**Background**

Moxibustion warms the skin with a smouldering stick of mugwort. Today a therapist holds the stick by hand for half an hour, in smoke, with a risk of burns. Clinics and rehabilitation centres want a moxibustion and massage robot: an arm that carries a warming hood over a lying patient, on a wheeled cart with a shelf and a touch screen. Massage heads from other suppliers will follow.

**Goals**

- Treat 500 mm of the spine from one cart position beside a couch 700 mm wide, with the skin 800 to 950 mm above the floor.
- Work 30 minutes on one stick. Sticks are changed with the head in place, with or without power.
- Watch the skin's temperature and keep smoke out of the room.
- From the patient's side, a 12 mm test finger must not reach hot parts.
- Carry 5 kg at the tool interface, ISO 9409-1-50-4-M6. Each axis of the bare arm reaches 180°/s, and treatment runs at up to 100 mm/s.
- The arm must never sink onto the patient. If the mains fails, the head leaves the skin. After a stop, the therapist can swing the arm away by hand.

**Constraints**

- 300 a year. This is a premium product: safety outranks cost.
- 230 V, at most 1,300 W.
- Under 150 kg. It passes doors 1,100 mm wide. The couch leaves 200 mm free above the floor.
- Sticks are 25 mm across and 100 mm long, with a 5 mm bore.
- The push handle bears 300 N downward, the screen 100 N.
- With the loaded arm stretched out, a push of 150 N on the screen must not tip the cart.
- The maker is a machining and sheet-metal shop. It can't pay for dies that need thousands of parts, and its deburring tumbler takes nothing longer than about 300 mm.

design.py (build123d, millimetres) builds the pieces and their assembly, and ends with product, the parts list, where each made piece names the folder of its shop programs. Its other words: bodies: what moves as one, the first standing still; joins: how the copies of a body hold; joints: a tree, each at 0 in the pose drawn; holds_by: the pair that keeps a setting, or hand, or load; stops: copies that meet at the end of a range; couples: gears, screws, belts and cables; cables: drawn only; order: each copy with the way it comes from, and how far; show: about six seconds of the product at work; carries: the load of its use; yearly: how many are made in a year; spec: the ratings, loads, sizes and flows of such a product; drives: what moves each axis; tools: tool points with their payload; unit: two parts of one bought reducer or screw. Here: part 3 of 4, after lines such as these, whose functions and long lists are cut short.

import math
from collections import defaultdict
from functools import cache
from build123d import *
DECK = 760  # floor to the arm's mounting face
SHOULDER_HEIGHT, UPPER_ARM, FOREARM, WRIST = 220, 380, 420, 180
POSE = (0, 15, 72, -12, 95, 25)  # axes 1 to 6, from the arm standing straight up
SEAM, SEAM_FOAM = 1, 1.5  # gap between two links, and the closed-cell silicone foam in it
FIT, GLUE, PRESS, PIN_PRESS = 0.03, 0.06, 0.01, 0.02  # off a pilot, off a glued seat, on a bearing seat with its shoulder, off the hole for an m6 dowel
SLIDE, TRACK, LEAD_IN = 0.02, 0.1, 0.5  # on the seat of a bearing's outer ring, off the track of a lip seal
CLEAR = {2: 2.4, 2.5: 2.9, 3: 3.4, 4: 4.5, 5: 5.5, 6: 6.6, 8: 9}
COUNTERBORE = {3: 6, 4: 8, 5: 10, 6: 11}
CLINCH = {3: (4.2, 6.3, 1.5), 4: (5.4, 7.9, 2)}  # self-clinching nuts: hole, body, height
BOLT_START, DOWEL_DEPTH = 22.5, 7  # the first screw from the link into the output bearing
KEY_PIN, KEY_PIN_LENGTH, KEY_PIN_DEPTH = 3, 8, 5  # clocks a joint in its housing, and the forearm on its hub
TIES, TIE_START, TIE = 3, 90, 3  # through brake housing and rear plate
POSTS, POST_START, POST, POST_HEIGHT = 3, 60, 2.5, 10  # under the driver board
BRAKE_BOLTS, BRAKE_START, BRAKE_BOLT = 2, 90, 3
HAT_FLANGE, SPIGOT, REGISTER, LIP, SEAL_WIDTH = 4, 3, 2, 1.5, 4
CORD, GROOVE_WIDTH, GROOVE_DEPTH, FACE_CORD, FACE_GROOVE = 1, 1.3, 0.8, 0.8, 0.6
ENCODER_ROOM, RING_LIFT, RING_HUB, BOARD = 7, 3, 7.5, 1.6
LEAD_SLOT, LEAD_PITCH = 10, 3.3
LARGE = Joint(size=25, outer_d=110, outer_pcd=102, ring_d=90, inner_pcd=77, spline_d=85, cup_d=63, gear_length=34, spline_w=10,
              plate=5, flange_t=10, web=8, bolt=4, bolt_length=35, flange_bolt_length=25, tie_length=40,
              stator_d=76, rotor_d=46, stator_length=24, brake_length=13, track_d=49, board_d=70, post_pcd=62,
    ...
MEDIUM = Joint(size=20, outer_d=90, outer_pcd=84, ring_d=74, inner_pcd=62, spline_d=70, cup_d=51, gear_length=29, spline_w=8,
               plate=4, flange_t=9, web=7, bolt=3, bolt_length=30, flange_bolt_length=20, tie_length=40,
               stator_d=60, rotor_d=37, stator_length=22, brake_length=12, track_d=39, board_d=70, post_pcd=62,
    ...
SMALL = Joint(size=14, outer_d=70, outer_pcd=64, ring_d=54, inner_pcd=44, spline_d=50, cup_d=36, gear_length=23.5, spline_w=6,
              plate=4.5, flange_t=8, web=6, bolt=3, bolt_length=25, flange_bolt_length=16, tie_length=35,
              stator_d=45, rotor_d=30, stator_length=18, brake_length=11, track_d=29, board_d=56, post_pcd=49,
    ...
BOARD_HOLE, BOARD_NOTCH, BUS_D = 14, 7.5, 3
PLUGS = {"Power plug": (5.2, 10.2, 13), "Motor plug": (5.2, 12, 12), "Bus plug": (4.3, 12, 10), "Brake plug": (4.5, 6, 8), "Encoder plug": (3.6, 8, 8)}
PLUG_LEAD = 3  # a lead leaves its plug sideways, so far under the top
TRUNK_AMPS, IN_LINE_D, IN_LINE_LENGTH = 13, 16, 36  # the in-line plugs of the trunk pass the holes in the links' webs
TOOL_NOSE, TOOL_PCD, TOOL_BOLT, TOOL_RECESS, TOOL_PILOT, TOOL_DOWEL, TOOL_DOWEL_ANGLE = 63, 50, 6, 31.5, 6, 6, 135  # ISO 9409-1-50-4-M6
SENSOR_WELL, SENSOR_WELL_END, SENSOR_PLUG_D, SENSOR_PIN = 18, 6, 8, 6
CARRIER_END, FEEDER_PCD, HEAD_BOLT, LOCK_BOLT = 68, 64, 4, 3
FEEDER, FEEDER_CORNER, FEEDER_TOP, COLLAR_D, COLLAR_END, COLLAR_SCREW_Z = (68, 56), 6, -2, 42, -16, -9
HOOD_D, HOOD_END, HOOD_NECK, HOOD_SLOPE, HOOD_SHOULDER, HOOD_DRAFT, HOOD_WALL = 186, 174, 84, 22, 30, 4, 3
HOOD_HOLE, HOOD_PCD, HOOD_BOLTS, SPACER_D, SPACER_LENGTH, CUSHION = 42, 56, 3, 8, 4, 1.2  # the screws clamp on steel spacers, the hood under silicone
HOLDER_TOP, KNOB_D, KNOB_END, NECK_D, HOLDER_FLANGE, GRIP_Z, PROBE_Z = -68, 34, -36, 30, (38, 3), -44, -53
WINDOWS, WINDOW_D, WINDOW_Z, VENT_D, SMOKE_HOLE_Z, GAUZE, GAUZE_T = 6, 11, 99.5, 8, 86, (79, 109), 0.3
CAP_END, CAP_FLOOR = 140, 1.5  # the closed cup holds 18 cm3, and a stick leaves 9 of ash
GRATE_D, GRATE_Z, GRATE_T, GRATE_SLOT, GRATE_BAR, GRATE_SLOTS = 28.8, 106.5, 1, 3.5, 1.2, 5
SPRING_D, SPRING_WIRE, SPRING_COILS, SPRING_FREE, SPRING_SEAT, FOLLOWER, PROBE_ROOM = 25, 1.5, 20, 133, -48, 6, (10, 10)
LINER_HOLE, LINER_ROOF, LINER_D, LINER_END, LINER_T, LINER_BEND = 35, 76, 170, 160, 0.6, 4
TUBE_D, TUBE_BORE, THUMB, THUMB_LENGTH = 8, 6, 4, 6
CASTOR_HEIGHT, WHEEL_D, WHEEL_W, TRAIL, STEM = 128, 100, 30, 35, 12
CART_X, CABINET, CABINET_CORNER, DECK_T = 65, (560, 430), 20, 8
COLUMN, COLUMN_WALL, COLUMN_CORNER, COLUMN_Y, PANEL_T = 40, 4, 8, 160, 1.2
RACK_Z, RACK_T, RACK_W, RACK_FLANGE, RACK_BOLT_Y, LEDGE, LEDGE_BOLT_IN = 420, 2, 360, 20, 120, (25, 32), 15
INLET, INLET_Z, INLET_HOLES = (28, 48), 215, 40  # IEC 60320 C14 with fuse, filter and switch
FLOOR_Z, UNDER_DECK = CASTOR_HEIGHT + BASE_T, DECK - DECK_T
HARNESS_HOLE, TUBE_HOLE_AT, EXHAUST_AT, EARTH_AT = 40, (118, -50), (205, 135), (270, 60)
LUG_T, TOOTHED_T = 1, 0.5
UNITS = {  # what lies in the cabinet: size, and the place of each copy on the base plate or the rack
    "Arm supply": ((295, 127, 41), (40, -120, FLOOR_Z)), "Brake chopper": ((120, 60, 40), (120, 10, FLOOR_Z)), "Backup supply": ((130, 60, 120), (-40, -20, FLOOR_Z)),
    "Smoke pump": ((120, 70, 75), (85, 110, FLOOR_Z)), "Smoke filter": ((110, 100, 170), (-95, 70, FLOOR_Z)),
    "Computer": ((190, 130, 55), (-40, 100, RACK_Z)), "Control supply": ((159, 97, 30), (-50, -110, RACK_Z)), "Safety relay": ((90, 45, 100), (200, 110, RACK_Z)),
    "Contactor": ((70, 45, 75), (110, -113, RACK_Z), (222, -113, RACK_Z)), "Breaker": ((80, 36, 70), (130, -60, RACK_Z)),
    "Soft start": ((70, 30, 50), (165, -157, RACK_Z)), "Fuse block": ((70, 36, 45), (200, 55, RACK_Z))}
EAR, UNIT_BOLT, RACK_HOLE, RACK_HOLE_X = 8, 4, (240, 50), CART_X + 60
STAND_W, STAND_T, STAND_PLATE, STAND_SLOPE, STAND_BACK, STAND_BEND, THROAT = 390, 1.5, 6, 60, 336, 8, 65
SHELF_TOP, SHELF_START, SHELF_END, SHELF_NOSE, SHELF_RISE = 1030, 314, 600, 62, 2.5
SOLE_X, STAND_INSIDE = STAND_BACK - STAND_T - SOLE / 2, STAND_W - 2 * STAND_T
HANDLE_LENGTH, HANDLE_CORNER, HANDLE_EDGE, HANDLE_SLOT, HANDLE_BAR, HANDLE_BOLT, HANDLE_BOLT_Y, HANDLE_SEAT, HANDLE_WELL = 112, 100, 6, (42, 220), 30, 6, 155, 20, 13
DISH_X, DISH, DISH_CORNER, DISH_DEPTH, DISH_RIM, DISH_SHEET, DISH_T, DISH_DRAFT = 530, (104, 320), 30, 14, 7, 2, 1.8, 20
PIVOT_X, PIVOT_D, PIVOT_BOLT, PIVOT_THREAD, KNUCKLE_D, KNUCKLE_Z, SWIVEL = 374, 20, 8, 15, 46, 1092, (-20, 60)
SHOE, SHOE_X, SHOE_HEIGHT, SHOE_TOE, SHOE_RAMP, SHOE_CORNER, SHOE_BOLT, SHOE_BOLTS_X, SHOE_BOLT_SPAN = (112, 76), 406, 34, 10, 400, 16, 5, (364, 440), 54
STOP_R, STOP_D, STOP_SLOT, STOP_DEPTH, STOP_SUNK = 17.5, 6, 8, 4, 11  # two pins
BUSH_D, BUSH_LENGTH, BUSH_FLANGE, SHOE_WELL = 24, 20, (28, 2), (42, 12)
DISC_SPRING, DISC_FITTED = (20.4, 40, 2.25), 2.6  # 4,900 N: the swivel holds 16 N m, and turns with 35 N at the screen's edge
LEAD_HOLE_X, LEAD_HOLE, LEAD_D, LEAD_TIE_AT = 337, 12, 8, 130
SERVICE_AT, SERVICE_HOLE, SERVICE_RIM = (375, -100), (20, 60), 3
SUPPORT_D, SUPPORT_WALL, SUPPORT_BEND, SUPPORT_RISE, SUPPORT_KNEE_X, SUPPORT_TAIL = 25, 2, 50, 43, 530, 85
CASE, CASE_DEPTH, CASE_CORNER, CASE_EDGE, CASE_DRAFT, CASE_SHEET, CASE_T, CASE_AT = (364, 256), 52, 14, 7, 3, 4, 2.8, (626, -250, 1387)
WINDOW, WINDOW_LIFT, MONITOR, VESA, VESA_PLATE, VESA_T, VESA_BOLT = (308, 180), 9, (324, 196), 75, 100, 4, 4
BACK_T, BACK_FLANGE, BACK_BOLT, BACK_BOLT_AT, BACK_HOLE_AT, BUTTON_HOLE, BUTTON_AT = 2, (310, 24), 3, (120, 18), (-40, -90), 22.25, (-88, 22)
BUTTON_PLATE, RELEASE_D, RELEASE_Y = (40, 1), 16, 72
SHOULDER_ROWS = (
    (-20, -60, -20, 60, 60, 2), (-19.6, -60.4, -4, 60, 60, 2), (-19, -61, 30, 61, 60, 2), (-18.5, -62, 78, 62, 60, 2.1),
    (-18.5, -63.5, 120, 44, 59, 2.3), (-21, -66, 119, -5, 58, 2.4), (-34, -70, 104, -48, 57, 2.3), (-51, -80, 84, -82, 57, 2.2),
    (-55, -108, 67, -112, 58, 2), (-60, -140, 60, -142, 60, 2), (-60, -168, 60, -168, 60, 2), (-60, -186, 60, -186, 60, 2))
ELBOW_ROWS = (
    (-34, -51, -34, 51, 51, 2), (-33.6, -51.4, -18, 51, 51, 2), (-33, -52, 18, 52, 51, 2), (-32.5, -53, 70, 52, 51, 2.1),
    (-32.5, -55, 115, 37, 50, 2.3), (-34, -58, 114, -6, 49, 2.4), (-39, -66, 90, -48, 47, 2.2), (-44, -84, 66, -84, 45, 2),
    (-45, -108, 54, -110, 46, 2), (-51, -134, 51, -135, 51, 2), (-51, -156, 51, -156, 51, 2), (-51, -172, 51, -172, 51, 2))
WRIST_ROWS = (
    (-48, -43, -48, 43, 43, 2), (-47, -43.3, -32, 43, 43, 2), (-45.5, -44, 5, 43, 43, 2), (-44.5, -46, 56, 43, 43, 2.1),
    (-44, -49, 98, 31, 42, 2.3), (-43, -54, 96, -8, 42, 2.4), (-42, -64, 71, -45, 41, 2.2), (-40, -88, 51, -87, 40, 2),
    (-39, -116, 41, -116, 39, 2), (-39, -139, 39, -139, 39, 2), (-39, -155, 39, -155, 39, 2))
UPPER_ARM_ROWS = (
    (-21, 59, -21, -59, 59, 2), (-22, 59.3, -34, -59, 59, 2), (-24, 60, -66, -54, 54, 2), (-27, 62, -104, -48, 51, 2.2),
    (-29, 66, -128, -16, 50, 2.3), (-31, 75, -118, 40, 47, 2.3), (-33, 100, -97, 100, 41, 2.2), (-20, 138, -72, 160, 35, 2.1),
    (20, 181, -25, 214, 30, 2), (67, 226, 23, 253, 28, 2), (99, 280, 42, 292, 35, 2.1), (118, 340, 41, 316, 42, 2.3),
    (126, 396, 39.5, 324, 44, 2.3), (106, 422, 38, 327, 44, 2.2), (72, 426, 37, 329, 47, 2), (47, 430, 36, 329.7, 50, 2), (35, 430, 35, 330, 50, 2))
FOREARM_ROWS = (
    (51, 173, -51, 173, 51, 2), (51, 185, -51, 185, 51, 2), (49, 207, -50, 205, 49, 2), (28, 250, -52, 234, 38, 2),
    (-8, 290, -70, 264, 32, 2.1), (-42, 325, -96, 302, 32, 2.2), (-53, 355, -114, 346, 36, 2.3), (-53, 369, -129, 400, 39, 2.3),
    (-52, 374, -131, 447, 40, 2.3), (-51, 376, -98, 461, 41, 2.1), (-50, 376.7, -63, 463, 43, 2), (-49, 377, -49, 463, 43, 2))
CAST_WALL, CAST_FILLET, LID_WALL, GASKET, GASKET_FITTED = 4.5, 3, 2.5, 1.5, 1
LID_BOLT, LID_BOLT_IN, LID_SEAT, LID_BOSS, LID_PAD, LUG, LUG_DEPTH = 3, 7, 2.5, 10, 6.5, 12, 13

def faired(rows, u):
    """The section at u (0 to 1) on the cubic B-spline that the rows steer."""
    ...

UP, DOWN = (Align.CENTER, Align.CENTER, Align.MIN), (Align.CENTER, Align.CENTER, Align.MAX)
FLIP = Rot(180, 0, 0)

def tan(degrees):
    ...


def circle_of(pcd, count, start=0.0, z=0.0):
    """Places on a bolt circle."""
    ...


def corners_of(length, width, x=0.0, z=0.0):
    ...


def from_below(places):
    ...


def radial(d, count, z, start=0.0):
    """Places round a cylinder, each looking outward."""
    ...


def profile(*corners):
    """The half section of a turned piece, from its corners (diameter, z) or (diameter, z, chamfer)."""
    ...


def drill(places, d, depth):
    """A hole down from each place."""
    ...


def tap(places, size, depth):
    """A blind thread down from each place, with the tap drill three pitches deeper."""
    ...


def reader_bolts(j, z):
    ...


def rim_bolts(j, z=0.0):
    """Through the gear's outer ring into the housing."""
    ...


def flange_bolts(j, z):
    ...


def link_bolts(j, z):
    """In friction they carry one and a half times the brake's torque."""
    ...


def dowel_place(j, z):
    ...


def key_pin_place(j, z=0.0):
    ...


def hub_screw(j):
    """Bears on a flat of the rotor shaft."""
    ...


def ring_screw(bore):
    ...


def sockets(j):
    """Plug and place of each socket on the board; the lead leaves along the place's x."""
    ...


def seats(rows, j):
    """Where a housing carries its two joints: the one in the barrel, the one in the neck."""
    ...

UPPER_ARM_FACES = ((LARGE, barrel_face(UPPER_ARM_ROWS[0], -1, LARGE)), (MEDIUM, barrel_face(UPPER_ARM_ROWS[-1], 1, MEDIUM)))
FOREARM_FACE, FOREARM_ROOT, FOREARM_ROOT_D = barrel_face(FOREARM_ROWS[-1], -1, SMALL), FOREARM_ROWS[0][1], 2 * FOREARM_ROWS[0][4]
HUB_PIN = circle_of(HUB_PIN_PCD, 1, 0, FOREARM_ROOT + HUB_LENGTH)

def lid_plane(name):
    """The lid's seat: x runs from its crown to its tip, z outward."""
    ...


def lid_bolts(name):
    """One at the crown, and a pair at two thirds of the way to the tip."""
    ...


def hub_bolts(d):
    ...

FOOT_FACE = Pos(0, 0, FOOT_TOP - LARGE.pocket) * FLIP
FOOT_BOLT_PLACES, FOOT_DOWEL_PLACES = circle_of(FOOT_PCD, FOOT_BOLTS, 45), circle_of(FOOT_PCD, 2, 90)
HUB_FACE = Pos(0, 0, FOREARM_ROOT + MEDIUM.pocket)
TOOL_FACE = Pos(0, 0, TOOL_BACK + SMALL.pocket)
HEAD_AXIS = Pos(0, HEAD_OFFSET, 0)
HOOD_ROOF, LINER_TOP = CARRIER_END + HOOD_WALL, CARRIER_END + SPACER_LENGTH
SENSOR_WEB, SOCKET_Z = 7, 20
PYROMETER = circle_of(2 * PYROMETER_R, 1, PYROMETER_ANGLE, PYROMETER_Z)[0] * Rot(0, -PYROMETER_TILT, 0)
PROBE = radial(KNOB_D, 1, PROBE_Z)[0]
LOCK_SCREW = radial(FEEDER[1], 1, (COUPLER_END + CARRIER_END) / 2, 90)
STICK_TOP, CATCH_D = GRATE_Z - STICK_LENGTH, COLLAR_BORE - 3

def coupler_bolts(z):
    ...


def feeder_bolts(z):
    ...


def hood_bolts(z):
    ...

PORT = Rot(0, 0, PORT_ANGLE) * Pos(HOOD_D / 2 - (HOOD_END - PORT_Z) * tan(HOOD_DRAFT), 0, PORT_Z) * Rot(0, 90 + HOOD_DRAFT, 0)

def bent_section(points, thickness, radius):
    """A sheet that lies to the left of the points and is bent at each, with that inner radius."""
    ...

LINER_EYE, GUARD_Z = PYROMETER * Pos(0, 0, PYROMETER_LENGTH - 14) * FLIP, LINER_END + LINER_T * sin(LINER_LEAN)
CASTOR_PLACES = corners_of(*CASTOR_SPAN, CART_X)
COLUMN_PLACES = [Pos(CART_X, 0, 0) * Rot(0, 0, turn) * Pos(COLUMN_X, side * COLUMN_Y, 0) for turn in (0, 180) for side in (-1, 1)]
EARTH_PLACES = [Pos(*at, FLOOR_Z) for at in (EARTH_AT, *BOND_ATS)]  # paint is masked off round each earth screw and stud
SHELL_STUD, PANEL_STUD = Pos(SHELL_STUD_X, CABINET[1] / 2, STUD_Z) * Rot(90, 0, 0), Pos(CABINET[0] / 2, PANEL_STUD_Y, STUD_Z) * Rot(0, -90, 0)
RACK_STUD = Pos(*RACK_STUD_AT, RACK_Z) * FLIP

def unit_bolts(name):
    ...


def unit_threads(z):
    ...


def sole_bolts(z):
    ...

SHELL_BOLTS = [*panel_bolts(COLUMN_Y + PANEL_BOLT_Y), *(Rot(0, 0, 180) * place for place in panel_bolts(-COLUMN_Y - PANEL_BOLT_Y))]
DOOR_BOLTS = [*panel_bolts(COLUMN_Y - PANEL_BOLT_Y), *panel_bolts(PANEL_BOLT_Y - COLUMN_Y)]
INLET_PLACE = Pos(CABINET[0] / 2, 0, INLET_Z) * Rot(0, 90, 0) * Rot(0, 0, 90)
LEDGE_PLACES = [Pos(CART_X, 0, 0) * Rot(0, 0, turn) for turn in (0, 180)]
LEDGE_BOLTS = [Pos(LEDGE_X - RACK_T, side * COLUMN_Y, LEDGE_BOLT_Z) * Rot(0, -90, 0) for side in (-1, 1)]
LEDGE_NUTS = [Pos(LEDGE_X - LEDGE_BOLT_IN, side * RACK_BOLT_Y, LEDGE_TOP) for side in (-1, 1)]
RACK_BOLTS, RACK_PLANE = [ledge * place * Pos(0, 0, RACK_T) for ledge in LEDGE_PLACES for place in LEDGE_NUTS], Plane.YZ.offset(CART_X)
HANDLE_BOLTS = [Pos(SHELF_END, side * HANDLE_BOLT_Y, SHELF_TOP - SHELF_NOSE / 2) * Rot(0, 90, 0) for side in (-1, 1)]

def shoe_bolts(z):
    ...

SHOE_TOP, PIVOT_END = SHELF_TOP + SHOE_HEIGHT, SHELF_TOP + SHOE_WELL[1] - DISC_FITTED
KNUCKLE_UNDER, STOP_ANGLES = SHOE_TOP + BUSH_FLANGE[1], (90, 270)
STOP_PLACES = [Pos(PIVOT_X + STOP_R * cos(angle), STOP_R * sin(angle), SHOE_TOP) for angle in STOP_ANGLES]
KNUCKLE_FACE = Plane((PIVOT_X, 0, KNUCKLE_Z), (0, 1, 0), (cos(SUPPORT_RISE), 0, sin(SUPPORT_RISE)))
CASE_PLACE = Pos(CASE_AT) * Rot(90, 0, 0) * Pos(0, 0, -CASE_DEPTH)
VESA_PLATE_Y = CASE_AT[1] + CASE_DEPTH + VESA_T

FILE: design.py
SUPPORT_LINE = [KNUCKLE_FACE.origin, Vector(SUPPORT_KNEE_X, 0, KNUCKLE_Z + (SUPPORT_KNEE_X - PIVOT_X) * tan(SUPPORT_RISE)),
                Vector(CASE_AT[0], VESA_PLATE_Y + SUPPORT_TAIL, CASE_AT[2]), Vector(CASE_AT[0], VESA_PLATE_Y, CASE_AT[2])]
SHOE_SEAT = 6


@cache
def make_shoe():
    toe = SHOE_X + SHOE[0] / 2
    with BuildPart() as shoe:
        with BuildSketch(Plane.XY.offset(SHELF_TOP)):
            with Locations((SHOE_X, 0)):
                RectangleRounded(*SHOE, SHOE_CORNER)
        extrude(amount=SHOE_HEIGHT)
        with BuildSketch(Plane.XZ):
            Polygon((SHOE_RAMP, SHOE_TOP), (toe, SHELF_TOP + SHOE_TOE), (toe, SHOE_TOP), align=None)
        extrude(amount=SHOE[1], both=True, mode=Mode.SUBTRACT)
        drill([Pos(PIVOT_X, 0, SHOE_TOP)], BUSH_D, SHOE_HEIGHT)
        drill([Pos(PIVOT_X, 0, SHELF_TOP) * FLIP], *SHOE_WELL)
        drill(STOP_PLACES, STOP_D - PIN_PRESS, STOP_SUNK)
        drill(shoe_bolts(SHOE_TOP), CLEAR[SHOE_BOLT], SHOE_HEIGHT)
        drill(shoe_bolts(SHOE_TOP), COUNTERBORE[SHOE_BOLT], SHOE_HEIGHT - SHOE_SEAT)
    return shoe.part


@cache
def make_pivot_bush():
    (flange, top), seat = BUSH_FLANGE, BUSH_D + 0.04
    with BuildPart() as bush:
        revolve(profile((PIVOT_D, top), (flange, top), (flange, 0), (seat, 0), (seat, top - BUSH_LENGTH, 0.3), (PIVOT_D, top - BUSH_LENGTH)), Axis.Z)
    return bush.part


@cache
def make_disc_spring():
    """As it is squeezed."""
    bore, outside, thickness = DISC_SPRING
    with BuildPart() as spring:
        revolve(profile((bore, 0), (bore + 1, 0), (outside, DISC_FITTED - thickness), (outside, DISC_FITTED), (outside - 1, DISC_FITTED), (bore, thickness)), Axis.Z)
    return spring.part


def stop_arcs():
    """The middle lines of the slots that limit the swivel: from and to, in degrees."""
    play = math.degrees((STOP_SLOT - STOP_D) / 2 / STOP_R)
    return [(angle - SWIVEL[1] + play, angle - SWIVEL[0] - play) for angle in STOP_ANGLES]


def knuckle_blank():
    under, journal = KNUCKLE_UNDER, PIVOT_D - 0.06
    with BuildPart() as blank:
        revolve(profile((0, PIVOT_END), (journal, PIVOT_END, LEAD_IN), (journal, under), (KNUCKLE_D, under, LEAD_IN), (KNUCKLE_D, KNUCKLE_Z + 16), (0, KNUCKLE_Z + 16)), Axis.Z)
    return blank.part


@cache
def make_knuckle():
    """About its own axis."""
    with BuildPart() as knuckle:
        add(knuckle_blank())
        split(bisect_by=Plane((0, 0, KNUCKLE_Z), z_dir=KNUCKLE_FACE.z_dir), keep=Keep.BOTTOM)
        with BuildSketch(Plane.XY.offset(KNUCKLE_UNDER)):
            for start, end in stop_arcs():
                SlotArc(Edge.make_circle(STOP_R, start_angle=start, end_angle=end), STOP_SLOT)
        extrude(amount=STOP_DEPTH, mode=Mode.SUBTRACT)
        tap([Pos(0, 0, PIVOT_END) * FLIP], PIVOT_BOLT, PIVOT_THREAD)
    return knuckle.part


@cache
def make_support():
    edges, start = [], SUPPORT_LINE[0]
    for before, corner, after in zip(SUPPORT_LINE, SUPPORT_LINE[1:], SUPPORT_LINE[2:]):
        into, onward = (corner - before).normalized(), (after - corner).normalized()
        setback = SUPPORT_BEND * tan(into.get_angle(onward) / 2)
        edges += [Edge.make_line(start, corner - into * setback), Edge.make_tangent_arc(corner - into * setback, into, start := corner + onward * setback)]
    with BuildPart() as support:
        with BuildSketch(KNUCKLE_FACE):
            Circle(SUPPORT_D / 2)
            Circle(SUPPORT_D / 2 - SUPPORT_WALL, mode=Mode.SUBTRACT)
        sweep(path=Wire([*edges, Edge.make_line(start, SUPPORT_LINE[-1])]))
    return support.part


LEAD_TIE = KNUCKLE_FACE.location * Pos(0, 0, LEAD_TIE_AT) * Rot(0, 0, 225)
LEAD_EYE = Pos(SUPPORT_D / 2 + LEAD_D / 2 + 1.7, 0, 0)


@cache
def make_lead_tie():
    """Round the support and the screen's leads."""
    with BuildPart() as tie:
        for place, d in ((Location(), SUPPORT_D), (LEAD_EYE, LEAD_D + 1)):
            with Locations(place):
                Cylinder(d / 2 + 1.3, 3.6)
        drill([Pos(0, 0, 2)], SUPPORT_D, 4)
        drill([LEAD_EYE * Pos(0, 0, 2)], LEAD_D + 1, 4)
    return tie.part


def vesa_bolts(z):
    """VESA 75."""
    return corners_of(VESA, VESA, 0, z)


@cache
def make_vesa_plate():
    with BuildPart() as plate:
        with BuildSketch():
            RectangleRounded(VESA_PLATE, VESA_PLATE, 10)
            Circle(4, mode=Mode.SUBTRACT)
        extrude(amount=-VESA_T)
        drill(vesa_bolts(0), CLEAR[VESA_BOLT], VESA_T)
    return plate.part


def case_form(wall, past=0):
    """The outside of the screen's case, or the form inside it, which may run past its rim."""
    less = wall - past * tan(CASE_DRAFT)
    with BuildPart() as form:
        with BuildSketch(Plane.XY.offset(-past)):
            RectangleRounded(CASE[0] - 2 * less, CASE[1] - 2 * less, CASE_CORNER - less)
        extrude(amount=CASE_DEPTH - wall + past, taper=CASE_DRAFT)
        fillet(form.edges().group_by(Axis.Z)[-1], CASE_EDGE - wall)
    return form.part


def on_case_wall(turn, half, along, z):
    """A place on a side wall of the case, looking outward."""
    return Rot(0, 0, turn) * Pos(half - z * tan(CASE_DRAFT), along, z) * Rot(0, 90 - CASE_DRAFT, 0)


CASE_BOLTS = [on_case_wall(turn, CASE[1] / 2, side * BACK_BOLT_AT[0], BACK_BOLT_AT[1]) for turn in (90, 270) for side in (-1, 1)]
BUTTON_PLACE, RELEASE_PLACE = (on_case_wall(180, CASE[0] / 2, -y, BUTTON_AT[1]) for y in (BUTTON_AT[0], RELEASE_Y))
BACK_LINE = [(side * (CASE[1] / 2 - CASE_T - z * tan(CASE_DRAFT)), z) for side, z in ((-1, BACK_FLANGE[1]), (-1, 0), (1, 0), (1, BACK_FLANGE[1]))]


@cache
def make_screen_case():
    with BuildPart() as case:
        add(case_form(0))
        add(case_form(CASE_T), mode=Mode.SUBTRACT)
        with BuildSketch(Plane.XY.offset(CASE_DEPTH)):
            with Locations((0, WINDOW_LIFT)):
                RectangleRounded(WINDOW[0] + 1, WINDOW[1] + 1, 3.5)
        extrude(amount=-CASE_T, mode=Mode.SUBTRACT)
        drill([place * Pos(0, 0, 1) for place in CASE_BOLTS], CLEAR[BACK_BOLT], CASE_T + 2)
        drill([BUTTON_PLACE * Pos(0, 0, 1)], BUTTON_HOLE, CASE_T + 2)
        drill([RELEASE_PLACE * Pos(0, 0, 1)], RELEASE_D, CASE_T + 2)
    return case.part


@cache
def make_screen_back():
    with BuildPart() as back:
        extrude(Plane.YZ * bent_section(BACK_LINE, BACK_T, BACK_T), BACK_FLANGE[0] / 2, both=True)
        with BuildSketch():
            RectangleRounded(CASE[0] - 2 * CASE_T - 1.5, 2 * BACK_LINE[2][0] - 12, 8)
        extrude(amount=BACK_T)
        drill(vesa_bolts(BACK_T), CLEAR[VESA_BOLT], BACK_T)
        drill([Pos(*BACK_HOLE_AT, BACK_T)], LEAD_HOLE, BACK_T)
        drill([place * Pos(0, 0, -CASE_T + 0.5) for place in CASE_BOLTS], CLINCH[BACK_BOLT][0], BACK_T + 1)
    return back.part


@cache
def make_monitor():
    panel = CASE_DEPTH - CASE_T - 0.5
    with BuildPart() as monitor:
        with BuildSketch(Plane.XY.offset(panel)):
            with Locations((0, WINDOW_LIFT)):
                RectangleRounded(*WINDOW, 3)
        extrude(amount=CASE_DEPTH - panel)
        with Locations((0, WINDOW_LIFT, panel)):
            Box(*MONITOR, 10, align=DOWN)
        with Locations((0, 0, BACK_T)):
            Box(180, 110, panel - 10 - BACK_T, align=UP)
        drill(from_below(vesa_bolts(BACK_T)), VESA_BOLT, 9)
    return monitor.part


@cache
def make_stop_button():
    with BuildPart() as button:
        revolve(profile((0, -32), (20, -32), (20, -12), (22, -12), (22, 0), (30, 0), (30, 5), (18, 5), (18, 11), (34, 11), (34, 24), (0, 24)), Axis.Z)
        fillet(button.edges().group_by(Axis.Z)[-1], 6)
    return button.part


@cache
def make_release_button():
    with BuildPart() as button:
        revolve(profile((0, -28), (14, -28), (14, -12), (RELEASE_D, -12), (RELEASE_D, 0), (19, 0), (19, 2, 0.8), (13, 2), (13, 1), (12, 1), (12, 2), (0, 2)), Axis.Z)
    return button.part


# ---------------------------------------------------------------- where the links stand
BASE_FRAME = Pos(0, 0, DECK)
SHOULDER_FRAME = BASE_FRAME * Pos(0, 0, SHOULDER_HEIGHT) * Rot(0, 0, POSE[0])
UPPER_ARM_FRAME = SHOULDER_FRAME * Rot(POSE[1], 0, 0)
ELBOW_CENTRE = UPPER_ARM_FRAME * Pos(0, 0, UPPER_ARM) * Rot(POSE[2], 0, 0)
FOREARM_FRAME = ELBOW_CENTRE * Rot(0, 0, POSE[3])
WRIST_CENTRE = FOREARM_FRAME * Pos(0, 0, FOREARM) * Rot(POSE[4], 0, 0)
TOOL_FRAME = WRIST_CENTRE * Rot(0, 0, POSE[5]) * Pos(0, 0, WRIST)
ELBOW_FRAME, WRIST_FRAME, HEAD_FRAME = ELBOW_CENTRE * Rot(0, 180, 0), WRIST_CENTRE * FLIP, TOOL_FRAME * HEAD_AXIS
HERE = Location()

# ---------------------------------------------------------------- every copy: its place, its body, what joins it and when it goes in
PLACES, BODIES, JOINS = defaultdict(list), defaultdict(list, cart=[]), []


def fit(piece, body, *places):
    """Books copies of a piece, and gives their names."""
    names = [f"{piece}-{len(PLACES[piece]) + k + 1}" for k in range(len(places))]
    PLACES[piece] += places
    BODIES[body] += names
    return names


def join(how, first, *others):
    JOINS.extend([a, b, how] for a in first for some in others for b in some)


def point(frame, *xyz):
    return [round(v, 3) for v in (frame * Pos(*xyz)).position]


def way(frame, *xyz):
    """A direction of the frame; its z, if none is given."""
    return [round(v, 5) for v in (frame * Pos(*(xyz or (0, 0, 1)))).position - frame.position]


def put(names, frame=HERE, side=1, travel=40):
    """A step of assembly: the copies come along the frame's z, from that side."""
    return {"put": names, "from": way(frame, 0, 0, side), "travel": travel}


def screws(piece, body, frame, places, lift=0.0):
    """Books screws, and gives the steps that put them in: one for each direction."""
    steps = {}
    for place in places:
        at = frame * place * Pos(0, 0, lift)
        steps.setdefault(tuple(round(v, 3) for v in way(at)), put([], at, 1, float(piece.rpartition("x")[2]) + 3))["put"] += fit(piece, body, at)
    return list(steps.values())


def group(name, steps, frame=HERE, side=1, travel=40):
    return [{"group": name, "steps": steps}, put(["@" + name], frame, side, travel)]


class Axle:
    """One fitted joint: seat is its place in the housing, output that of the link's face on it."""

    def __init__(self, name, j, seat, fixed, output, turned):
        self.name, self.j, self.seat, self.fixed, self.turned, self.rotor = name, j, seat, fixed, turned, name + " rotor"
        self.out = out = output * Pos(0, 0, -j.z_face)
        self.board_frame = seat * Pos(0, 0, j.z_board) * FLIP

        def part(piece, body, *places):
            return fit(f"{piece} {j.size}", body, *places)

        def bearing(code, inner, at):
            return fit(f"Bearing {code} outer ring", fixed, at), fit(f"Bearing {code} inner ring", inner, at)

        housing, plate, cup = (part(piece, fixed, seat) for piece in ("Motor housing", "Rear plate", "Brake housing"))
        self.stator, brake, self.flexspline, outer = (part(piece, fixed, seat) for piece in ("Stator", "Brake", "Flexspline", "Roller bearing outer ring"))
        shaft, self.magnets, self.wave, hub, disc = (part(piece, self.rotor, seat) for piece in ("Rotor shaft", "Magnet ring", "Wave generator", "Brake hub", "Brake disc"))
        inner, self.spline, flange, sleeve, lining = (part(piece, turned, out) for piece in ("Roller bearing inner ring", "Circular spline", "Output flange", "Hollow shaft", "Cable sleeve"))
        front, rear = (bearing(j.bearing_name, self.rotor, seat * Pos(0, 0, z)) for z in (0, j.z_bearing))
        tail = bearing(j.sleeve_bearing_name, turned, seat * Pos(0, 0, j.z_cup))
        readers = [part("Encoder reader", fixed, seat * Pos(0, 0, z)) for z in (j.z_plate, j.z_cup)]
        rings = part("Motor encoder ring", self.rotor, seat * Pos(0, 0, j.z_plate)), part("Output encoder ring", turned, out * Pos(0, 0, j.z_cup))
        dowel = fit(f"Dowel {j.bolt}x12", turned, *(out * place for place in dowel_place(j, j.z_face - DOWEL_DEPTH)))
        key = fit("Dowel 3x8", fixed, *(seat * place for place in key_pin_place(j, j.plate - KEY_PIN_LENGTH)))
        seal, nose_seal = part("Shaft seal", fixed, seat * Pos(0, 0, j.z_lip + LIP)), part("Grease seal", turned, out * Pos(0, 0, j.z_nose_seal) * FLIP)
        board = fit(f"Driver board {j.board_d}", fixed, self.board_frame)
        plugs = [name for plug, place in sockets(j).values() for name in fit(plug, fixed, self.board_frame * place)]
        posts = from_below(circle_of(j.post_pcd, POSTS, POST_START, j.z_cup))
        join("glue", housing, self.stator)
        join("glue", shaft, self.magnets, self.wave)
        join("glue", sleeve, flange, lining)
        join("press", housing, seal, key)
        join("press", shaft, front[1], rear[1])
        join("press", cup, tail[0])
        join("press", flange, dowel, nose_seal)
        join("solder", board, plugs)  # only the header is soldered, and the plug pulls out of it
        # The rotor bearings are pressed on by their inner rings on the bench, and then slide into housing and plate.
        # Two set screws free the brake housing and the flange with its hollow shaft, so a joint opens at both ends.
        steps = [
            put(housing), put(key, seat, -1, 10), put(self.stator, seat, -1), put(part("Wave spring", fixed, seat * Pos(0, 0, j.bearing_w)), seat, -1, 50),
            *group(self.rotor, [put(shaft), put(self.magnets, seat, 1, 70), put(front[0] + front[1], seat, 1, 50), put(rear[0] + rear[1], seat, -1)], seat, -1, 90), put(plate, seat, -1),
            put(readers[0], seat, -1), *screws("Screw M2x6", fixed, seat, reader_bolts(j, j.z_plate - BOARD)),
            put(rings[0], seat, -1), *screws("Set screw M2x3", self.rotor, seat * Pos(0, 0, j.z_plate), ring_screw(j.end_d - GLUE)),
            put(hub, seat, -1), *screws("Set screw M2x3", self.rotor, seat, hub_screw(j)),
            *group(name + " brake", [put(cup), put(tail[0] + tail[1], seat, -1), put(brake + disc, seat),
                                     *screws("Button screw M3x10", fixed, seat, from_below(circle_of(j.brake_pcd, BRAKE_BOLTS, BRAKE_START, j.z_cup)))], seat, -1),
            *screws(f"Screw M3x{j.tie_length}", fixed, seat, from_below(circle_of(j.tie_pcd, TIES, TIE_START, j.z_cup))),
            put(seal, seat), put(part("O-ring", fixed, seat * Pos(0, 0, j.plate + SPIGOT / 2)), seat, 1, 45), put(self.flexspline + outer + inner + self.spline + self.wave, seat, 1, 50),
            *group(name + " flange", [put(flange), put(nose_seal, seat, -1, 10), put(part("Face O-ring", turned, out * Pos(0, 0, j.z_out + FACE_GROOVE / 2)), seat, -1, 10),
                                      put(dowel, seat, 1, 15), put(sleeve, seat, 1, 130), put(lining, seat, 1, 130)], seat, 1, 130),
            *screws(f"Screw M{j.bolt}x{j.flange_bolt_length}", turned, out, flange_bolts(j, j.z_face - j.bolt - 0.5)),
            put(readers[1], seat, -1), *screws("Screw M2x6", fixed, seat, reader_bolts(j, j.z_cup - BOARD)),
            put(rings[1], seat, -1), *screws("Set screw M2x3", turned, out * Pos(0, 0, j.z_cup), ring_screw(j.sleeve_d - SLIDE)),
            put(fit("Standoff", fixed, *(seat * place for place in posts)), seat, -1), *group(name + " board", [put(board), put(plugs, seat, -1)], seat, -1),
            *screws("Screw M2.5x6", fixed, seat, posts, POST_HEIGHT + BOARD)]
        self.steps = [*group(name + " joint", steps, seat, 1, 130), *self.bolts(fixed, seat, rim_bolts(j, j.z_heads))]

    def bolts(self, body, frame, places):
        return screws(f"Screw M{self.j.bolt}x{self.j.bolt_length}", body, frame, places)

    def link_screws(self):
        return self.bolts(self.turned, self.out, link_bolts(self.j, self.j.z_face + self.j.web))

    def seam(self, link):
        """Sticks the foam ring onto the link's face."""
        ring = fit(f"Seam ring {self.j.size}", self.turned, self.out * Pos(0, 0, self.j.sink + SEAM - SEAM_FOAM))
        join("glue", link, ring)
        return put(ring, self.seat, -1, 10)


def lid(name, body, frame):
    seat = frame * lid_plane(name).location
    cover, gasket = fit(name + " lid", body, seat * Pos(0, 0, GASKET_FITTED)), fit(name + " gasket", body, seat * Pos(0, 0, (GASKET_FITTED - GASKET) / 2))
    join("glue", cover, gasket)  # by its own adhesive face
    return [*group(name + " lid", [put(cover), put(gasket, seat, -1, 10)], seat, 1, 50), *screws("Screw M3x10", body, seat, lid_bolts(name), GASKET_FITTED + LID_SEAT)]


def tie(name, link, body, frame):
    band = fit(name, body, frame)
    join("tie", link, band)
    return {"put": band, "in_place": "tied"}


SHOULDER_SEATS, ELBOW_SEATS, WRIST_SEATS = seats(SHOULDER_ROWS, LARGE), seats(ELBOW_ROWS, MEDIUM), seats(WRIST_ROWS, SMALL)

AXLES = (
    Axle("base", LARGE, SHOULDER_FRAME * SHOULDER_SEATS[1], "shoulder", BASE_FRAME * FOOT_FACE, "cart"),
    Axle("shoulder", LARGE, SHOULDER_FRAME * SHOULDER_SEATS[0], "shoulder", UPPER_ARM_FRAME * UPPER_ARM_FACES[0][1], "upper arm"),
    Axle("elbow", MEDIUM, ELBOW_FRAME * ELBOW_SEATS[0], "elbow", UPPER_ARM_FRAME * UPPER_ARM_FACES[1][1], "upper arm"),
    Axle("forearm roll", MEDIUM, ELBOW_FRAME * ELBOW_SEATS[1], "elbow", FOREARM_FRAME * HUB_FACE, "forearm"),
    Axle("wrist bend", SMALL, WRIST_FRAME * WRIST_SEATS[0], "wrist", FOREARM_FRAME * FOREARM_FACE, "forearm"),
    Axle("tool roll", SMALL, WRIST_FRAME * WRIST_SEATS[1], "wrist", TOOL_FRAME * TOOL_FACE, "tool"))
# Where the trunk is plugged together: under the deck, and behind the lids at the upper arm's root and the forearm's top
IN_LINE = {"cart": Pos(0, 0, UNDER_DECK - 40), "upper arm": UPPER_ARM_FRAME * Pos(-76, 0, 38), "forearm": FOREARM_FRAME * Pos(-90, 0, FOREARM - 38)}


def arm_steps():
    a1, a2, a3, a4, a5, a6 = AXLES
    foot, upper, hub = fit("Foot", "cart", BASE_FRAME), fit("Upper arm", "upper arm", UPPER_ARM_FRAME), fit("Forearm hub", "forearm", FOREARM_FRAME)
    forearm, flange = fit("Forearm", "forearm", FOREARM_FRAME), fit("Tool flange", "tool", TOOL_FRAME)
    key = fit("Dowel 3x8", "forearm", FOREARM_FRAME * HUB_PIN[0] * Pos(0, 0, -KEY_PIN_DEPTH))
    join("press", hub, key)
    return [
        put(fit("Shoulder housing", "shoulder", SHOULDER_FRAME)), *a1.steps, *a2.steps,
        *group("foot", [put(foot), a1.seam(foot)], a1.seat), *a1.link_screws(),
        *group("upper arm", [put(upper), a2.seam(upper), a3.seam(upper)], a2.seat), *a2.link_screws(),
        *group("elbow", [put(fit("Elbow housing", "elbow", ELBOW_FRAME)), *a3.steps, *a4.steps, put(hub, a4.seat), put(key, a4.seat, 1, 10), *a4.link_screws()], a3.seat, -1), *a3.link_screws(),
        *group("forearm", [put(forearm), a4.seam(forearm), a5.seam(forearm)], a4.seat), *screws("Sunk screw M4x12", "forearm", FOREARM_FRAME, hub_bolts(FOREARM_ROOT_D - 0.8)),
        *group("wrist", [put(fit("Wrist housing", "wrist", WRIST_FRAME)), *a5.steps, *a6.steps], a5.seat, -1), *a5.link_screws(),
        *group("tool flange", [put(flange), a6.seam(flange)], a6.seat), *a6.link_screws(),
        *(put(fit("In-line plug", body, IN_LINE[body]), frame * lid_plane(name).location, 1, 50)
          for body, frame, name in (("upper arm", UPPER_ARM_FRAME, "Upper arm root"), ("forearm", FOREARM_FRAME, "Forearm"))),
        *lid("Shoulder", "shoulder", SHOULDER_FRAME), *lid("Upper arm root", "upper arm", UPPER_ARM_FRAME), *lid("Upper arm top", "upper arm", UPPER_ARM_FRAME),
        *lid("Elbow", "elbow", ELBOW_FRAME), *lid("Forearm", "forearm", FOREARM_FRAME),
        tie("Upper arm tie", upper, "upper arm", UPPER_ARM_FRAME), tie("Forearm tie", forearm, "forearm", FOREARM_FRAME)]


def head_steps():
    def part(piece, z=0.0, frame=HEAD_FRAME):
        return fit(piece, "tool", frame * Pos(0, 0, z))

    def each(piece, places):
        return fit(piece, "tool", *(HEAD_FRAME * place for place in places))

    eye, port = HEAD_FRAME * PYROMETER, HEAD_FRAME * PORT
    sensor, plug = part("Force sensor", 0, TOOL_FRAME), part("Sensor plug", SENSOR_WELL_END, TOOL_FRAME)
    hood, bush, liner, guard, seal = part("Hood"), part("Thermometer bush", 0, eye), part("Liner"), part("Guard", GUARD_Z), part("Guard seal", GUARD_Z)
    burner, gauze = part("Burner"), part("Ash screen", GAUZE[0])
    join("press", sensor, plug)
    join("press", hood, bush)  # knurled, and set with heat
    join("weld", liner, guard)  # TIG tacks
    join("snap", guard, seal)
    join("weld", burner, gauze)  # spot welds
    cartridge = [
        put(part("Stick holder")), put(part("Stick probe", 0, HEAD_FRAME * PROBE), HEAD_FRAME * PROBE, 1, 22), put(part("Feed spring", SPRING_SEAT), HEAD_FRAME, 1, 60),
        *screws("Thumb screw M4x6", "tool", HEAD_FRAME, radial(SPRING_D, 1, GRIP_Z, 180), THUMB_LENGTH),  # its tip hooks under the spring's end coil
        put(part("Follower", STICK_TOP), HEAD_FRAME, 1, 50), put(part("Moxa stick", STICK_TOP), HEAD_FRAME),
        *group("burner", [put(burner), put(gauze, HEAD_FRAME), put(part("Grate", GRATE_Z), HEAD_FRAME), put(part("Burner cap"), HEAD_FRAME)], HEAD_FRAME, 1, 110)]
    shade = [
        put(hood), put(bush, eye, 1, 10), put(part("Tube fitting", 0, port), port, 1, 15), put(part("Fitting nut", HOOD_WALL + 0.35, port * FLIP), port, -1, 10),
        put(each("Hood spacer", hood_bolts(CARRIER_END)), HEAD_FRAME), put(each("Hood cushion", hood_bolts((HOOD_ROOF + LINER_TOP - CUSHION) / 2)), HEAD_FRAME),
        *group("liner", [put(liner), put(guard, HEAD_FRAME), {"put": seal, "in_place": "opened"}], HEAD_FRAME, 1, 110), put(part("Thermometer", 0, eye), eye, -1, 45)]
    return [
        *group("force sensor", [put(sensor), put(plug, TOOL_FRAME, -1, 25)], TOOL_FRAME), *screws("Screw M6x16", "tool", TOOL_FRAME, circle_of(TOOL_PCD, 4, 0, SENSOR_WEB + 3)),
        *lid("Wrist", "wrist", WRIST_FRAME),  # after the spare length of the sensor's lead is drawn back into the wrist
        put(part("Coupler", 0, TOOL_FRAME), TOOL_FRAME),
        *group("carrier", [put(part("Carrier", 0, TOOL_FRAME)), put(part("Feeder"), HEAD_FRAME, -1), *screws("Button screw M3x8", "tool", HEAD_FRAME, LOCK_SCREW),
                           *screws("Sunk screw M4x16", "tool", HEAD_FRAME, feeder_bolts(CARRIER_END - 0.15))], TOOL_FRAME, 1, 90),
        *screws("Sunk screw M5x40", "tool", TOOL_FRAME, coupler_bolts(CARRIER_END - 0.15)),
        *group("hood", shade, HEAD_FRAME), *screws("Screw M4x12", "tool", HEAD_FRAME, hood_bolts(LINER_TOP + LINER_T)),
        *group("cartridge", cartridge, HEAD_FRAME, -1, CAP_END - COLLAR_END + 2), *screws("Thumb screw M4x6", "tool", HEAD_FRAME, radial(CATCH_D, 1, COLLAR_SCREW_Z, 180), THUMB_LENGTH)]


CASTORS = [(f"castor {k + 1}", f"wheel {k + 1}", place * Rot(0, 0, 0 if place.position.X > CART_X else 180)) for k, place in enumerate(CASTOR_PLACES)]
WHEEL_PLACE = Pos(TRAIL, 0, WHEEL_D / 2) * Rot(90, 0, 0)
ALONG_X, ALONG_Y = Rot(0, 90, 0), Rot(-90, 0, 0)


def frame_steps():
    base, columns, deck = fit("Base plate", "cart", HERE), fit("Column", "cart", *COLUMN_PLACES), fit("Deck", "cart", HERE)
    dowels = fit("Dowel 6x16", "cart", *(Pos(0, 0, UNDER_DECK) * place for place in FOOT_DOWEL_PLACES))
    grommets = fit("Deck grommet", "cart", Pos(*TUBE_HOLE_AT, DECK)) + fit("Harness grommet", "cart", Pos(0, 0, DECK), Pos(SOLE_X, 0, DECK))
    outlet = fit("Floor grommet", "cart", Pos(*EXHAUST_AT, FLOOR_Z))
    join("weld", columns, base, deck)  # MAG fillets, in a jig; the columns are drilled and tapped afterwards
    join("press", deck, dowels)
    join("snap", deck, grommets)
    join("snap", base, outlet)
    steps = [put(base), put(columns), put(deck), put(dowels), put(grommets + outlet)]
    for fork, wheel, place in CASTORS:
        steps.append(put(fit("Castor stem", "cart", place) + fit("Castor fork", fork, place) + fit("Castor wheel", wheel, place * WHEEL_PLACE), side=-1))
    return steps


def stand_steps():
    cheeks = fit("Stand cheek", "cart", Pos(0, STAND_W / 2, 0), Pos(0, STAND_T - STAND_W / 2, 0))
    front, throat, sole, end, backing = (fit(piece, "cart", HERE) for piece in ("Stand front", "Stand throat", "Stand sole", "Shelf end", "Shoe backing"))
    dish, grommet = fit("Dish", "cart", Pos(DISH_X, 0, SHELF_TOP + DISH_T) * FLIP), fit("Shelf grommet", "cart", Pos(LEAD_HOLE_X, 0, SHELF_TOP))
    socket = fit("Service socket", "cart", Pos(*SERVICE_AT, SHELF_TOP))
    join("weld", front, backing, end)  # TIG, ground flush
    join("weld", throat, sole, end)
    join("weld", cheeks, front, throat, sole)
    join("glue", front, dish)
    join("snap", front, grommet, socket)
    steps = [put(front), put(backing, side=-1), put(end, ALONG_X), put(cheeks[:1], ALONG_Y), put(sole, side=-1), put(throat, ALONG_Y, -1, STAND_W), put(cheeks[1:], ALONG_Y, -1),
             put(dish), put(grommet + socket), put(fit("Handle", "cart", HERE), ALONG_X),
             put(fit("Washer M6", "cart", *(place * Pos(0, 0, HANDLE_SEAT) for place in HANDLE_BOLTS)), ALONG_X, 1, 90), *screws("Screw M6x30", "cart", HERE, HANDLE_BOLTS, HANDLE_SEAT + 1.6)]
    return [*group("stand", steps), *screws("Screw M6x16", "cart", HERE, from_below(sole_bolts(UNDER_DECK)))]


BONDS = []  # the place of each panel's earth lug


def earthed(piece, place, stud, thickness):
    """Books a sheet with its earth stud, lug, toothed washer and nut; gives its name and the steps."""
    sheet, pin, lug = fit(piece, "cart", place), fit("Stud M4x10", "cart", place * stud), place * stud * Pos(0, 0, thickness)
    join("press", sheet, pin)
    BONDS.append(lug)
    return sheet, [put(sheet), put(pin, lug, -1, 15), put(fit("Earth lug", "cart", lug), lug, 1, 15),
                   put(fit("Toothed washer", "cart", lug * Pos(0, 0, LUG_T)), lug, 1, 15), put(fit("Nut M4", "cart", lug * Pos(0, 0, LUG_T + TOOTHED_T)), lug, 1, 15)]


def cabinet_steps():
    def units(z):
        return [step for name, (_, *ats) in UNITS.items() if ats[0][2] == z
                for step in (put(fit(name, "cart", *map(Pos, ats)), travel=20), *screws("Screw M4x8", "cart", HERE, unit_bolts(name), 2))]

    def ledge(name, place):
        angle, nuts = fit("Ledge", "cart", place), fit("Clinch nut M4", "cart", *(place * nut * Pos(0, 0, -RACK_T) * FLIP for nut in LEDGE_NUTS))
        join("press", angle, nuts)
        return [*group(name, [put(angle), put(nuts, side=-1, travel=10)]), *screws("Button screw M4x8", "cart", place, LEDGE_BOLTS)]

    middle = Pos(CART_X, 0, 0)
    back, inlet = middle * Rot(0, 0, 180), middle * INLET_PLACE
    inlet_bolts = [Pos(side * INLET_HOLES / 2, 0, 0) for side in (-1, 1)]
    far, near, panel, door = (earthed(piece, place, stud, PANEL_T)[1] for piece, place, stud in (
        ("Side shell", middle, SHELL_STUD), ("Side shell", back, SHELL_STUD), ("Inlet panel", middle, PANEL_STUD), ("Service door", back, PANEL_STUD)))
    rack, rack_steps = earthed("Rack", HERE, RACK_STUD, RACK_T)
    nuts = fit("Clinch nut M4", "cart", *(place * Pos(0, 0, -RACK_T) * FLIP for place in unit_threads(RACK_Z)))
    strip = fit("Edge strip", "cart", Pos(RACK_HOLE_X, 0, RACK_Z))
    join("press", rack, nuts)
    join("snap", rack, strip)
    return [
        *units(FLOOR_Z), put(fit("Earth lug", "cart", *EARTH_PLACES)), put(fit("Toothed washer", "cart", *(place * Pos(0, 0, LUG_T) for place in EARTH_PLACES))),
        *screws("Screw M4x8", "cart", HERE, EARTH_PLACES, LUG_T + TOOTHED_T), *ledge("right ledge", LEDGE_PLACES[0]), *ledge("left ledge", LEDGE_PLACES[1]),
        *group("rack", [*rack_steps, put(nuts, side=-1), put(strip), *units(RACK_Z)], ALONG_Y, 1, CABINET[1]), put(fit("Button screw M4x8", "cart", *RACK_BOLTS))], [
        *group("far shell", far, ALONG_Y, 1, 80), *group("near shell", near, ALONG_Y, -1, 80), *group("service door", door, ALONG_X, -1),
        *group("inlet panel", [*panel, put(fit("Mains inlet", "cart", inlet), inlet, 1, 70), *screws("Button screw M3x10", "cart", inlet, inlet_bolts, 3),
                               put(fit("Nut M3", "cart", *(inlet * place * Pos(0, 0, -PANEL_T) * FLIP for place in inlet_bolts)), inlet, -1, 10)], ALONG_X, 1, 80),
        *screws("Button screw M4x8", "cart", HERE, [end * place for end in (middle, back) for place in SHELL_BOLTS + DOOR_BOLTS])]


def screen_steps():
    def part(piece, place=CASE_PLACE):
        return fit(piece, "screen", place)

    axis = Pos(PIVOT_X, 0, 0)
    shoe, bush = fit("Shoe", "cart", HERE), fit("Pivot bush", "cart", axis * Pos(0, 0, SHOE_TOP))
    pins = fit("Dowel 6x16", "cart", *(place * Pos(0, 0, -STOP_SUNK) for place in STOP_PLACES))
    knuckle, tube, plate, back = part("Knuckle", axis), part("Support", HERE), part("VESA plate"), part("Screen back")
    grommet, button = part("Screen grommet", CASE_PLACE * Pos(*BACK_HOLE_AT) * FLIP), CASE_PLACE * BUTTON_PLACE
    release = CASE_PLACE * RELEASE_PLACE
    seats = [place * Pos(0, 0, -CASE_T - BACK_T) * FLIP for place in CASE_BOLTS]
    nuts = [part("Clinch nut M3", CASE_PLACE * seat) for seat in seats]
    join("press", back, *nuts)
    join("press", shoe, bush, pins)
    join("weld", tube, knuckle, plate)  # TIG fillets
    join("snap", back, grommet)
    support = [put(shoe), put(bush), put(pins), *group("support", [put(tube), put(knuckle, KNUCKLE_FACE.location, -1), put(plate, CASE_PLACE)]),
               put(fit("Disc spring", "cart", axis * Pos(0, 0, PIVOT_END)), side=-1), put(part("Pivot washer", axis * Pos(0, 0, PIVOT_END - 3)), side=-1),
               *screws("Button screw M8x16", "screen", axis, [Pos(0, 0, PIVOT_END - 3) * FLIP])]
    screen = [put(part("Screen case")), put(part("Monitor"), CASE_PLACE, -1, 60), put(part("Stop button plate", button), button),
              put(part("Stop button", button * Pos(0, 0, BUTTON_PLATE[1])), button), put(part("Stop button nut", button * Pos(0, 0, -CASE_T) * FLIP), button, -1),
              put(part("Release button", release), release), put(part("Release button nut", release * Pos(0, 0, -CASE_T) * FLIP), release, -1),
              *group("screen back", [put(back), *(put(nut, CASE_PLACE * seat, 1, 10) for nut, seat in zip(nuts, seats)), put(grommet, CASE_PLACE, -1)], CASE_PLACE, -1), *screws("Button screw M3x8", "screen", CASE_PLACE, CASE_BOLTS)]
    return [*group("shoe", support), *screws("Screw M5x14", "cart", HERE, shoe_bolts(SHELF_TOP + SHOE_SEAT)),
            *group("screen", screen, CASE_PLACE), *screws("Screw M4x12", "screen", CASE_PLACE, from_below(vesa_bolts(-VESA_T))),
            tie("Lead tie", tube, "screen", LEAD_TIE)], pins[:1] + knuckle


ELECTRICS, PANELS = cabinet_steps()
SCREEN_STEPS, SWIVEL_STOP = screen_steps()
ORDER = [*frame_steps(), *stand_steps(), *ELECTRICS, *group("arm", arm_steps()), *screws("Screw M8x20", "cart", BASE_FRAME, from_below(FOOT_BOLT_PLACES), DECK_T),
         put(fit("In-line plug", "cart", IN_LINE["cart"]), side=-1), *head_steps(), *SCREEN_STEPS, *PANELS]


# ---------------------------------------------------------------- cables
# 230 V 6 A: mains inlet (switch, two fuses T8 A, filter) -> arm supply, by a cord of three cores.
# Earth: inlet -> its own screw in the base plate; from there a wire to each panel and the rack. Stand and foot are bolted to bare spots of the deck.
# 48 V 21 A: arm supply -> backup supply, which feeds all the rails. When the mains fails, the computer lifts the head off the patient on its battery.
#   Its mains-fail contact -> a lead of two cores -> an input of the computer (24 V). The contact opens on failure, so a broken lead lifts the head too.
# Motor rail, 48 V 13 A: backup supply -> breaker -> two contactors in series -> soft start -> brake chopper, and the power trunk from board to board.
#   The computer keeps the sum of the six drives under 13 A. The breaker holds 14.7 A at most, less than the plugs bear, and trips at 18.9, less than the supply gives.
#   The trunk is two loose PTFE wires of 2.5 mm2 (1.5 in the wrist), which twist freely in the shafts; drawn as one cable
#   Each board has its own DC link and surge clamp, and feeds its motor (three phases, 20 A peak; 8 A in the wrist).
# Logic rail, 48 V, fuse 1 A: fuse block -> a core of the bus lead. No stop cuts it, so the encoders go on counting turns and the skin is still watched.
#   From it each board makes 12 V for its gates, 5 V 0.2 A for its two encoder readers and 3.3 V for its logic. The turns are stored at shutdown, with the brakes shut.
#   It ends at the force sensor, which feeds and reads the thermometer (5 V 0.1 A) and the stick's probe.
# Brake rail, 48 V, fuse 1 A: fuse block -> two contacts of the safety relay -> a core of the bus lead -> each brake (0.13 A) -> its switch on the board.
# 24 V 6.3 A: fuse block (4 A) -> control supply -> safety relay, and computer -> monitor (0.6 A, in the screen lead), service socket and smoke pump (0.8 A, switched).
# Bus: EtherCAT from the computer into each board's "bus in" and on from its "bus out", to the force sensor.
#   Each joint has its leads plugged and threaded on the bench, and only then gets the shell of its in-line plug.
# Smoke: burner's upper holes -> liner's vents -> hood -> tube of 8 x 6 -> filter -> pump (25 l/min, the burner's own plume) -> out under the cart.
# Stop: the button's two channels -> safety relay. It opens both contactors, whose mirror contacts it checks, and the brake rail: the brakes close, whatever the motors feed back.
#   While the release button is held, the relay closes the brake rail alone and the base's brake opens: the arm swings off the bed by hand, and cannot sink.
CABLES = []


def on(body, frame, *spots):
    return [(body, (frame * Pos(*spot)).position) for spot in spots]


def cable(d, finish, *legs, bend=6):
    """A cable along corners (body, point); each is rounded, with so many diameters at most."""
    bodies, spots = zip(*(corner for leg in legs for corner in leg))
    runs = [b - a for a, b in zip(spots, spots[1:])]
    turns = [0, *(tan(a.get_angle(b) / 2) for a, b in zip(runs, runs[1:])), 0]
    room = [run.length / max(a + b, 0.001) for run, a, b in zip(runs, turns, turns[1:])]
    through = [(bodies[0], spots[0], runs[0])]
    for k in range(1, len(runs)):
        setback = turns[k] * min(bend * d, room[k - 1], room[k])
        through += [(bodies[k], spots[k] - runs[k - 1].normalized() * setback, runs[k - 1]), (bodies[k], spots[k] + runs[k].normalized() * setback, runs[k])]
    through.append((bodies[-1], spots[-1], runs[-1]))
    kept = [stop for stop, after in zip(through, through[1:]) if (after[1] - stop[1]).length > 0.5] + through[-1:]
    CABLES.append({"d": d, "finish": finish, "through": [[body, [round(v, 2) for v in at], [round(v, 4) for v in run.normalized()]] for body, at, run in kept]})


def plug_exit(a, socket, turn=0):
    """Where a lead leaves its plug, on the board."""
    plug, place = sockets(a.j)[socket]
    return (place * Rot(0, 0, turn) * Pos(PLUGS[plug][0] / 2 - 0.4, 0, PLUGS[plug][2] - PLUG_LEAD)).position


def trunk_exit(a, kind, lead):
    """The plug of the lead through the shaft, or of that to the next joint in the housing. The bus comes from the shaft on axes 1, 3 and 5, and leaves by it on the others."""
    if kind == "power":
        return plug_exit(a, lead + " power")
    if AXLES.index(a) % 2:
        return plug_exit(a, "bus out", 180) if lead == "shaft" else plug_exit(a, "bus in", 90)
    return plug_exit(a, "bus in" if lead == "shaft" else "bus out")


def joint_leads(a):
    """From motor, brake and readers along the slot in the joint's wall, and over the board's edge."""
    j = a.j
    for socket, d, finish, y, z in (("motor", 3, "black rubber", 0, 1 - j.stator_length - 2), ("brake", 1.8, "red plastic", LEAD_PITCH, j.z_brake + 3),
                                    ("encoders", 1.6, "grey plastic", -LEAD_PITCH, j.z_cup - 3)):
        end = plug_exit(a, socket)
        cable(d, finish, on(a.fixed, a.seat, (j.lead_r, y, z)), on(a.fixed, a.board_frame, (j.lead_r, -y, end.Z), end))
    cable(1.6, "grey plastic", on(a.fixed, a.seat, (j.lead_r, -LEAD_PITCH, j.z_plate - 3), (j.lead_r, -LEAD_PITCH, j.z_cup)))


def trunk_d(a, kind):
    return a.j.power_d if kind == "power" else BUS_D


def through_shaft(a, kind, y):
    """From the plug down the hollow shaft."""
    end = trunk_exit(a, kind, "shaft")
    return on(a.fixed, a.board_frame, end, (0, -y, end.Z), (0, -y, end.Z - 3.1 * trunk_d(a, kind)))


def along_link(body, frame, rows, y, *stations):
    middles = [faired(rows, u) for u in stations]
    return on(body, frame, *(((row[0] + row[2]) / 2, y, (row[1] + row[3]) / 2) for row in middles))


def terminal(name, x, y, rise, copy=0):
    """From the top of a unit of the cabinet straight up."""
    (_, _, height), *ats = UNITS[name]
    return on("cart", Pos(ats[copy]), (x, y, height), (x, y, height + rise))


def in_line(body, side, y, reach, x=0):
    """Straight out of one end of an in-line plug."""
    return on(body, IN_LINE[body], (x, y, side * IN_LINE_LENGTH / 2), (x, y, side * (IN_LINE_LENGTH / 2 + reach)))


def trunk(kind, y, finish, source):
    """One of the two cables that chain the boards; y is its side in the bores and links."""
    a1, a2, a3, a4, a5, a6 = AXLES

    def lay(a, *legs):
        cable(trunk_d(a, kind), finish, *legs)

    lay(a1, source, in_line("cart", -1, y, 45)[::-1])
    lay(a1, in_line("cart", 1, y, 40), through_shaft(a1, kind, y)[::-1])
    for barrel, neck, frame in ((a2, a1, SHOULDER_FRAME), (a3, a4, ELBOW_FRAME), (a5, a6, WRIST_FRAME)):
        start, end = (on(a.fixed, a.board_frame, trunk_exit(a, kind, "next")) for a in (barrel, neck))
        high, low = ((frame.inverse() * Pos(leg[0][1])).position for leg in (start, end))
        lay(barrel, start, on(neck.fixed, frame, (high.X, min(high.Y, low.Y, key=abs), low.Z)), end)
    lay(a2, through_shaft(a2, kind, y), on("upper arm", UPPER_ARM_FRAME, (-20, y, 0)), in_line("upper arm", -1, y, 20)[::-1])
    lay(a2, in_line("upper arm", 1, y, 16), along_link("upper arm", UPPER_ARM_FRAME, UPPER_ARM_ROWS, y, 0.44, 0.52, 0.6),
        on("upper arm", UPPER_ARM_FRAME, (88, y, UPPER_ARM), (34, y, UPPER_ARM)), through_shaft(a3, kind, y)[::-1])
    lay(a5, through_shaft(a4, kind, y), on("forearm", FOREARM_FRAME, (0, y, FOREARM_ROOT), (0, y, FOREARM_ROOT + 45)), along_link("forearm", FOREARM_FRAME, FOREARM_ROWS, y, 0.33, 0.45),
        in_line("forearm", -1, y, 14)[::-1])
    lay(a5, in_line("forearm", 1, y, 20), on("forearm", FOREARM_FRAME, (-48, y, FOREARM)), through_shaft(a5, kind, y)[::-1])


def sensor_lead():
    """Only the bus lead passes the last joint, whose spare power socket has a blank plug. Its loop over the board lets the force sensor be held 40 off the flange and plugged."""
    a = AXLES[-1]
    end = plug_exit(a, "bus out")
    cable(BUS_D, "green rubber", on(a.fixed, a.board_frame, end, (-38, end.Y, end.Z), (-38, 7, 19), (0, 0, 19), (0, 0, 0)), on("tool", TOOL_FRAME, (0, 0, SENSOR_WELL_END - 12)))
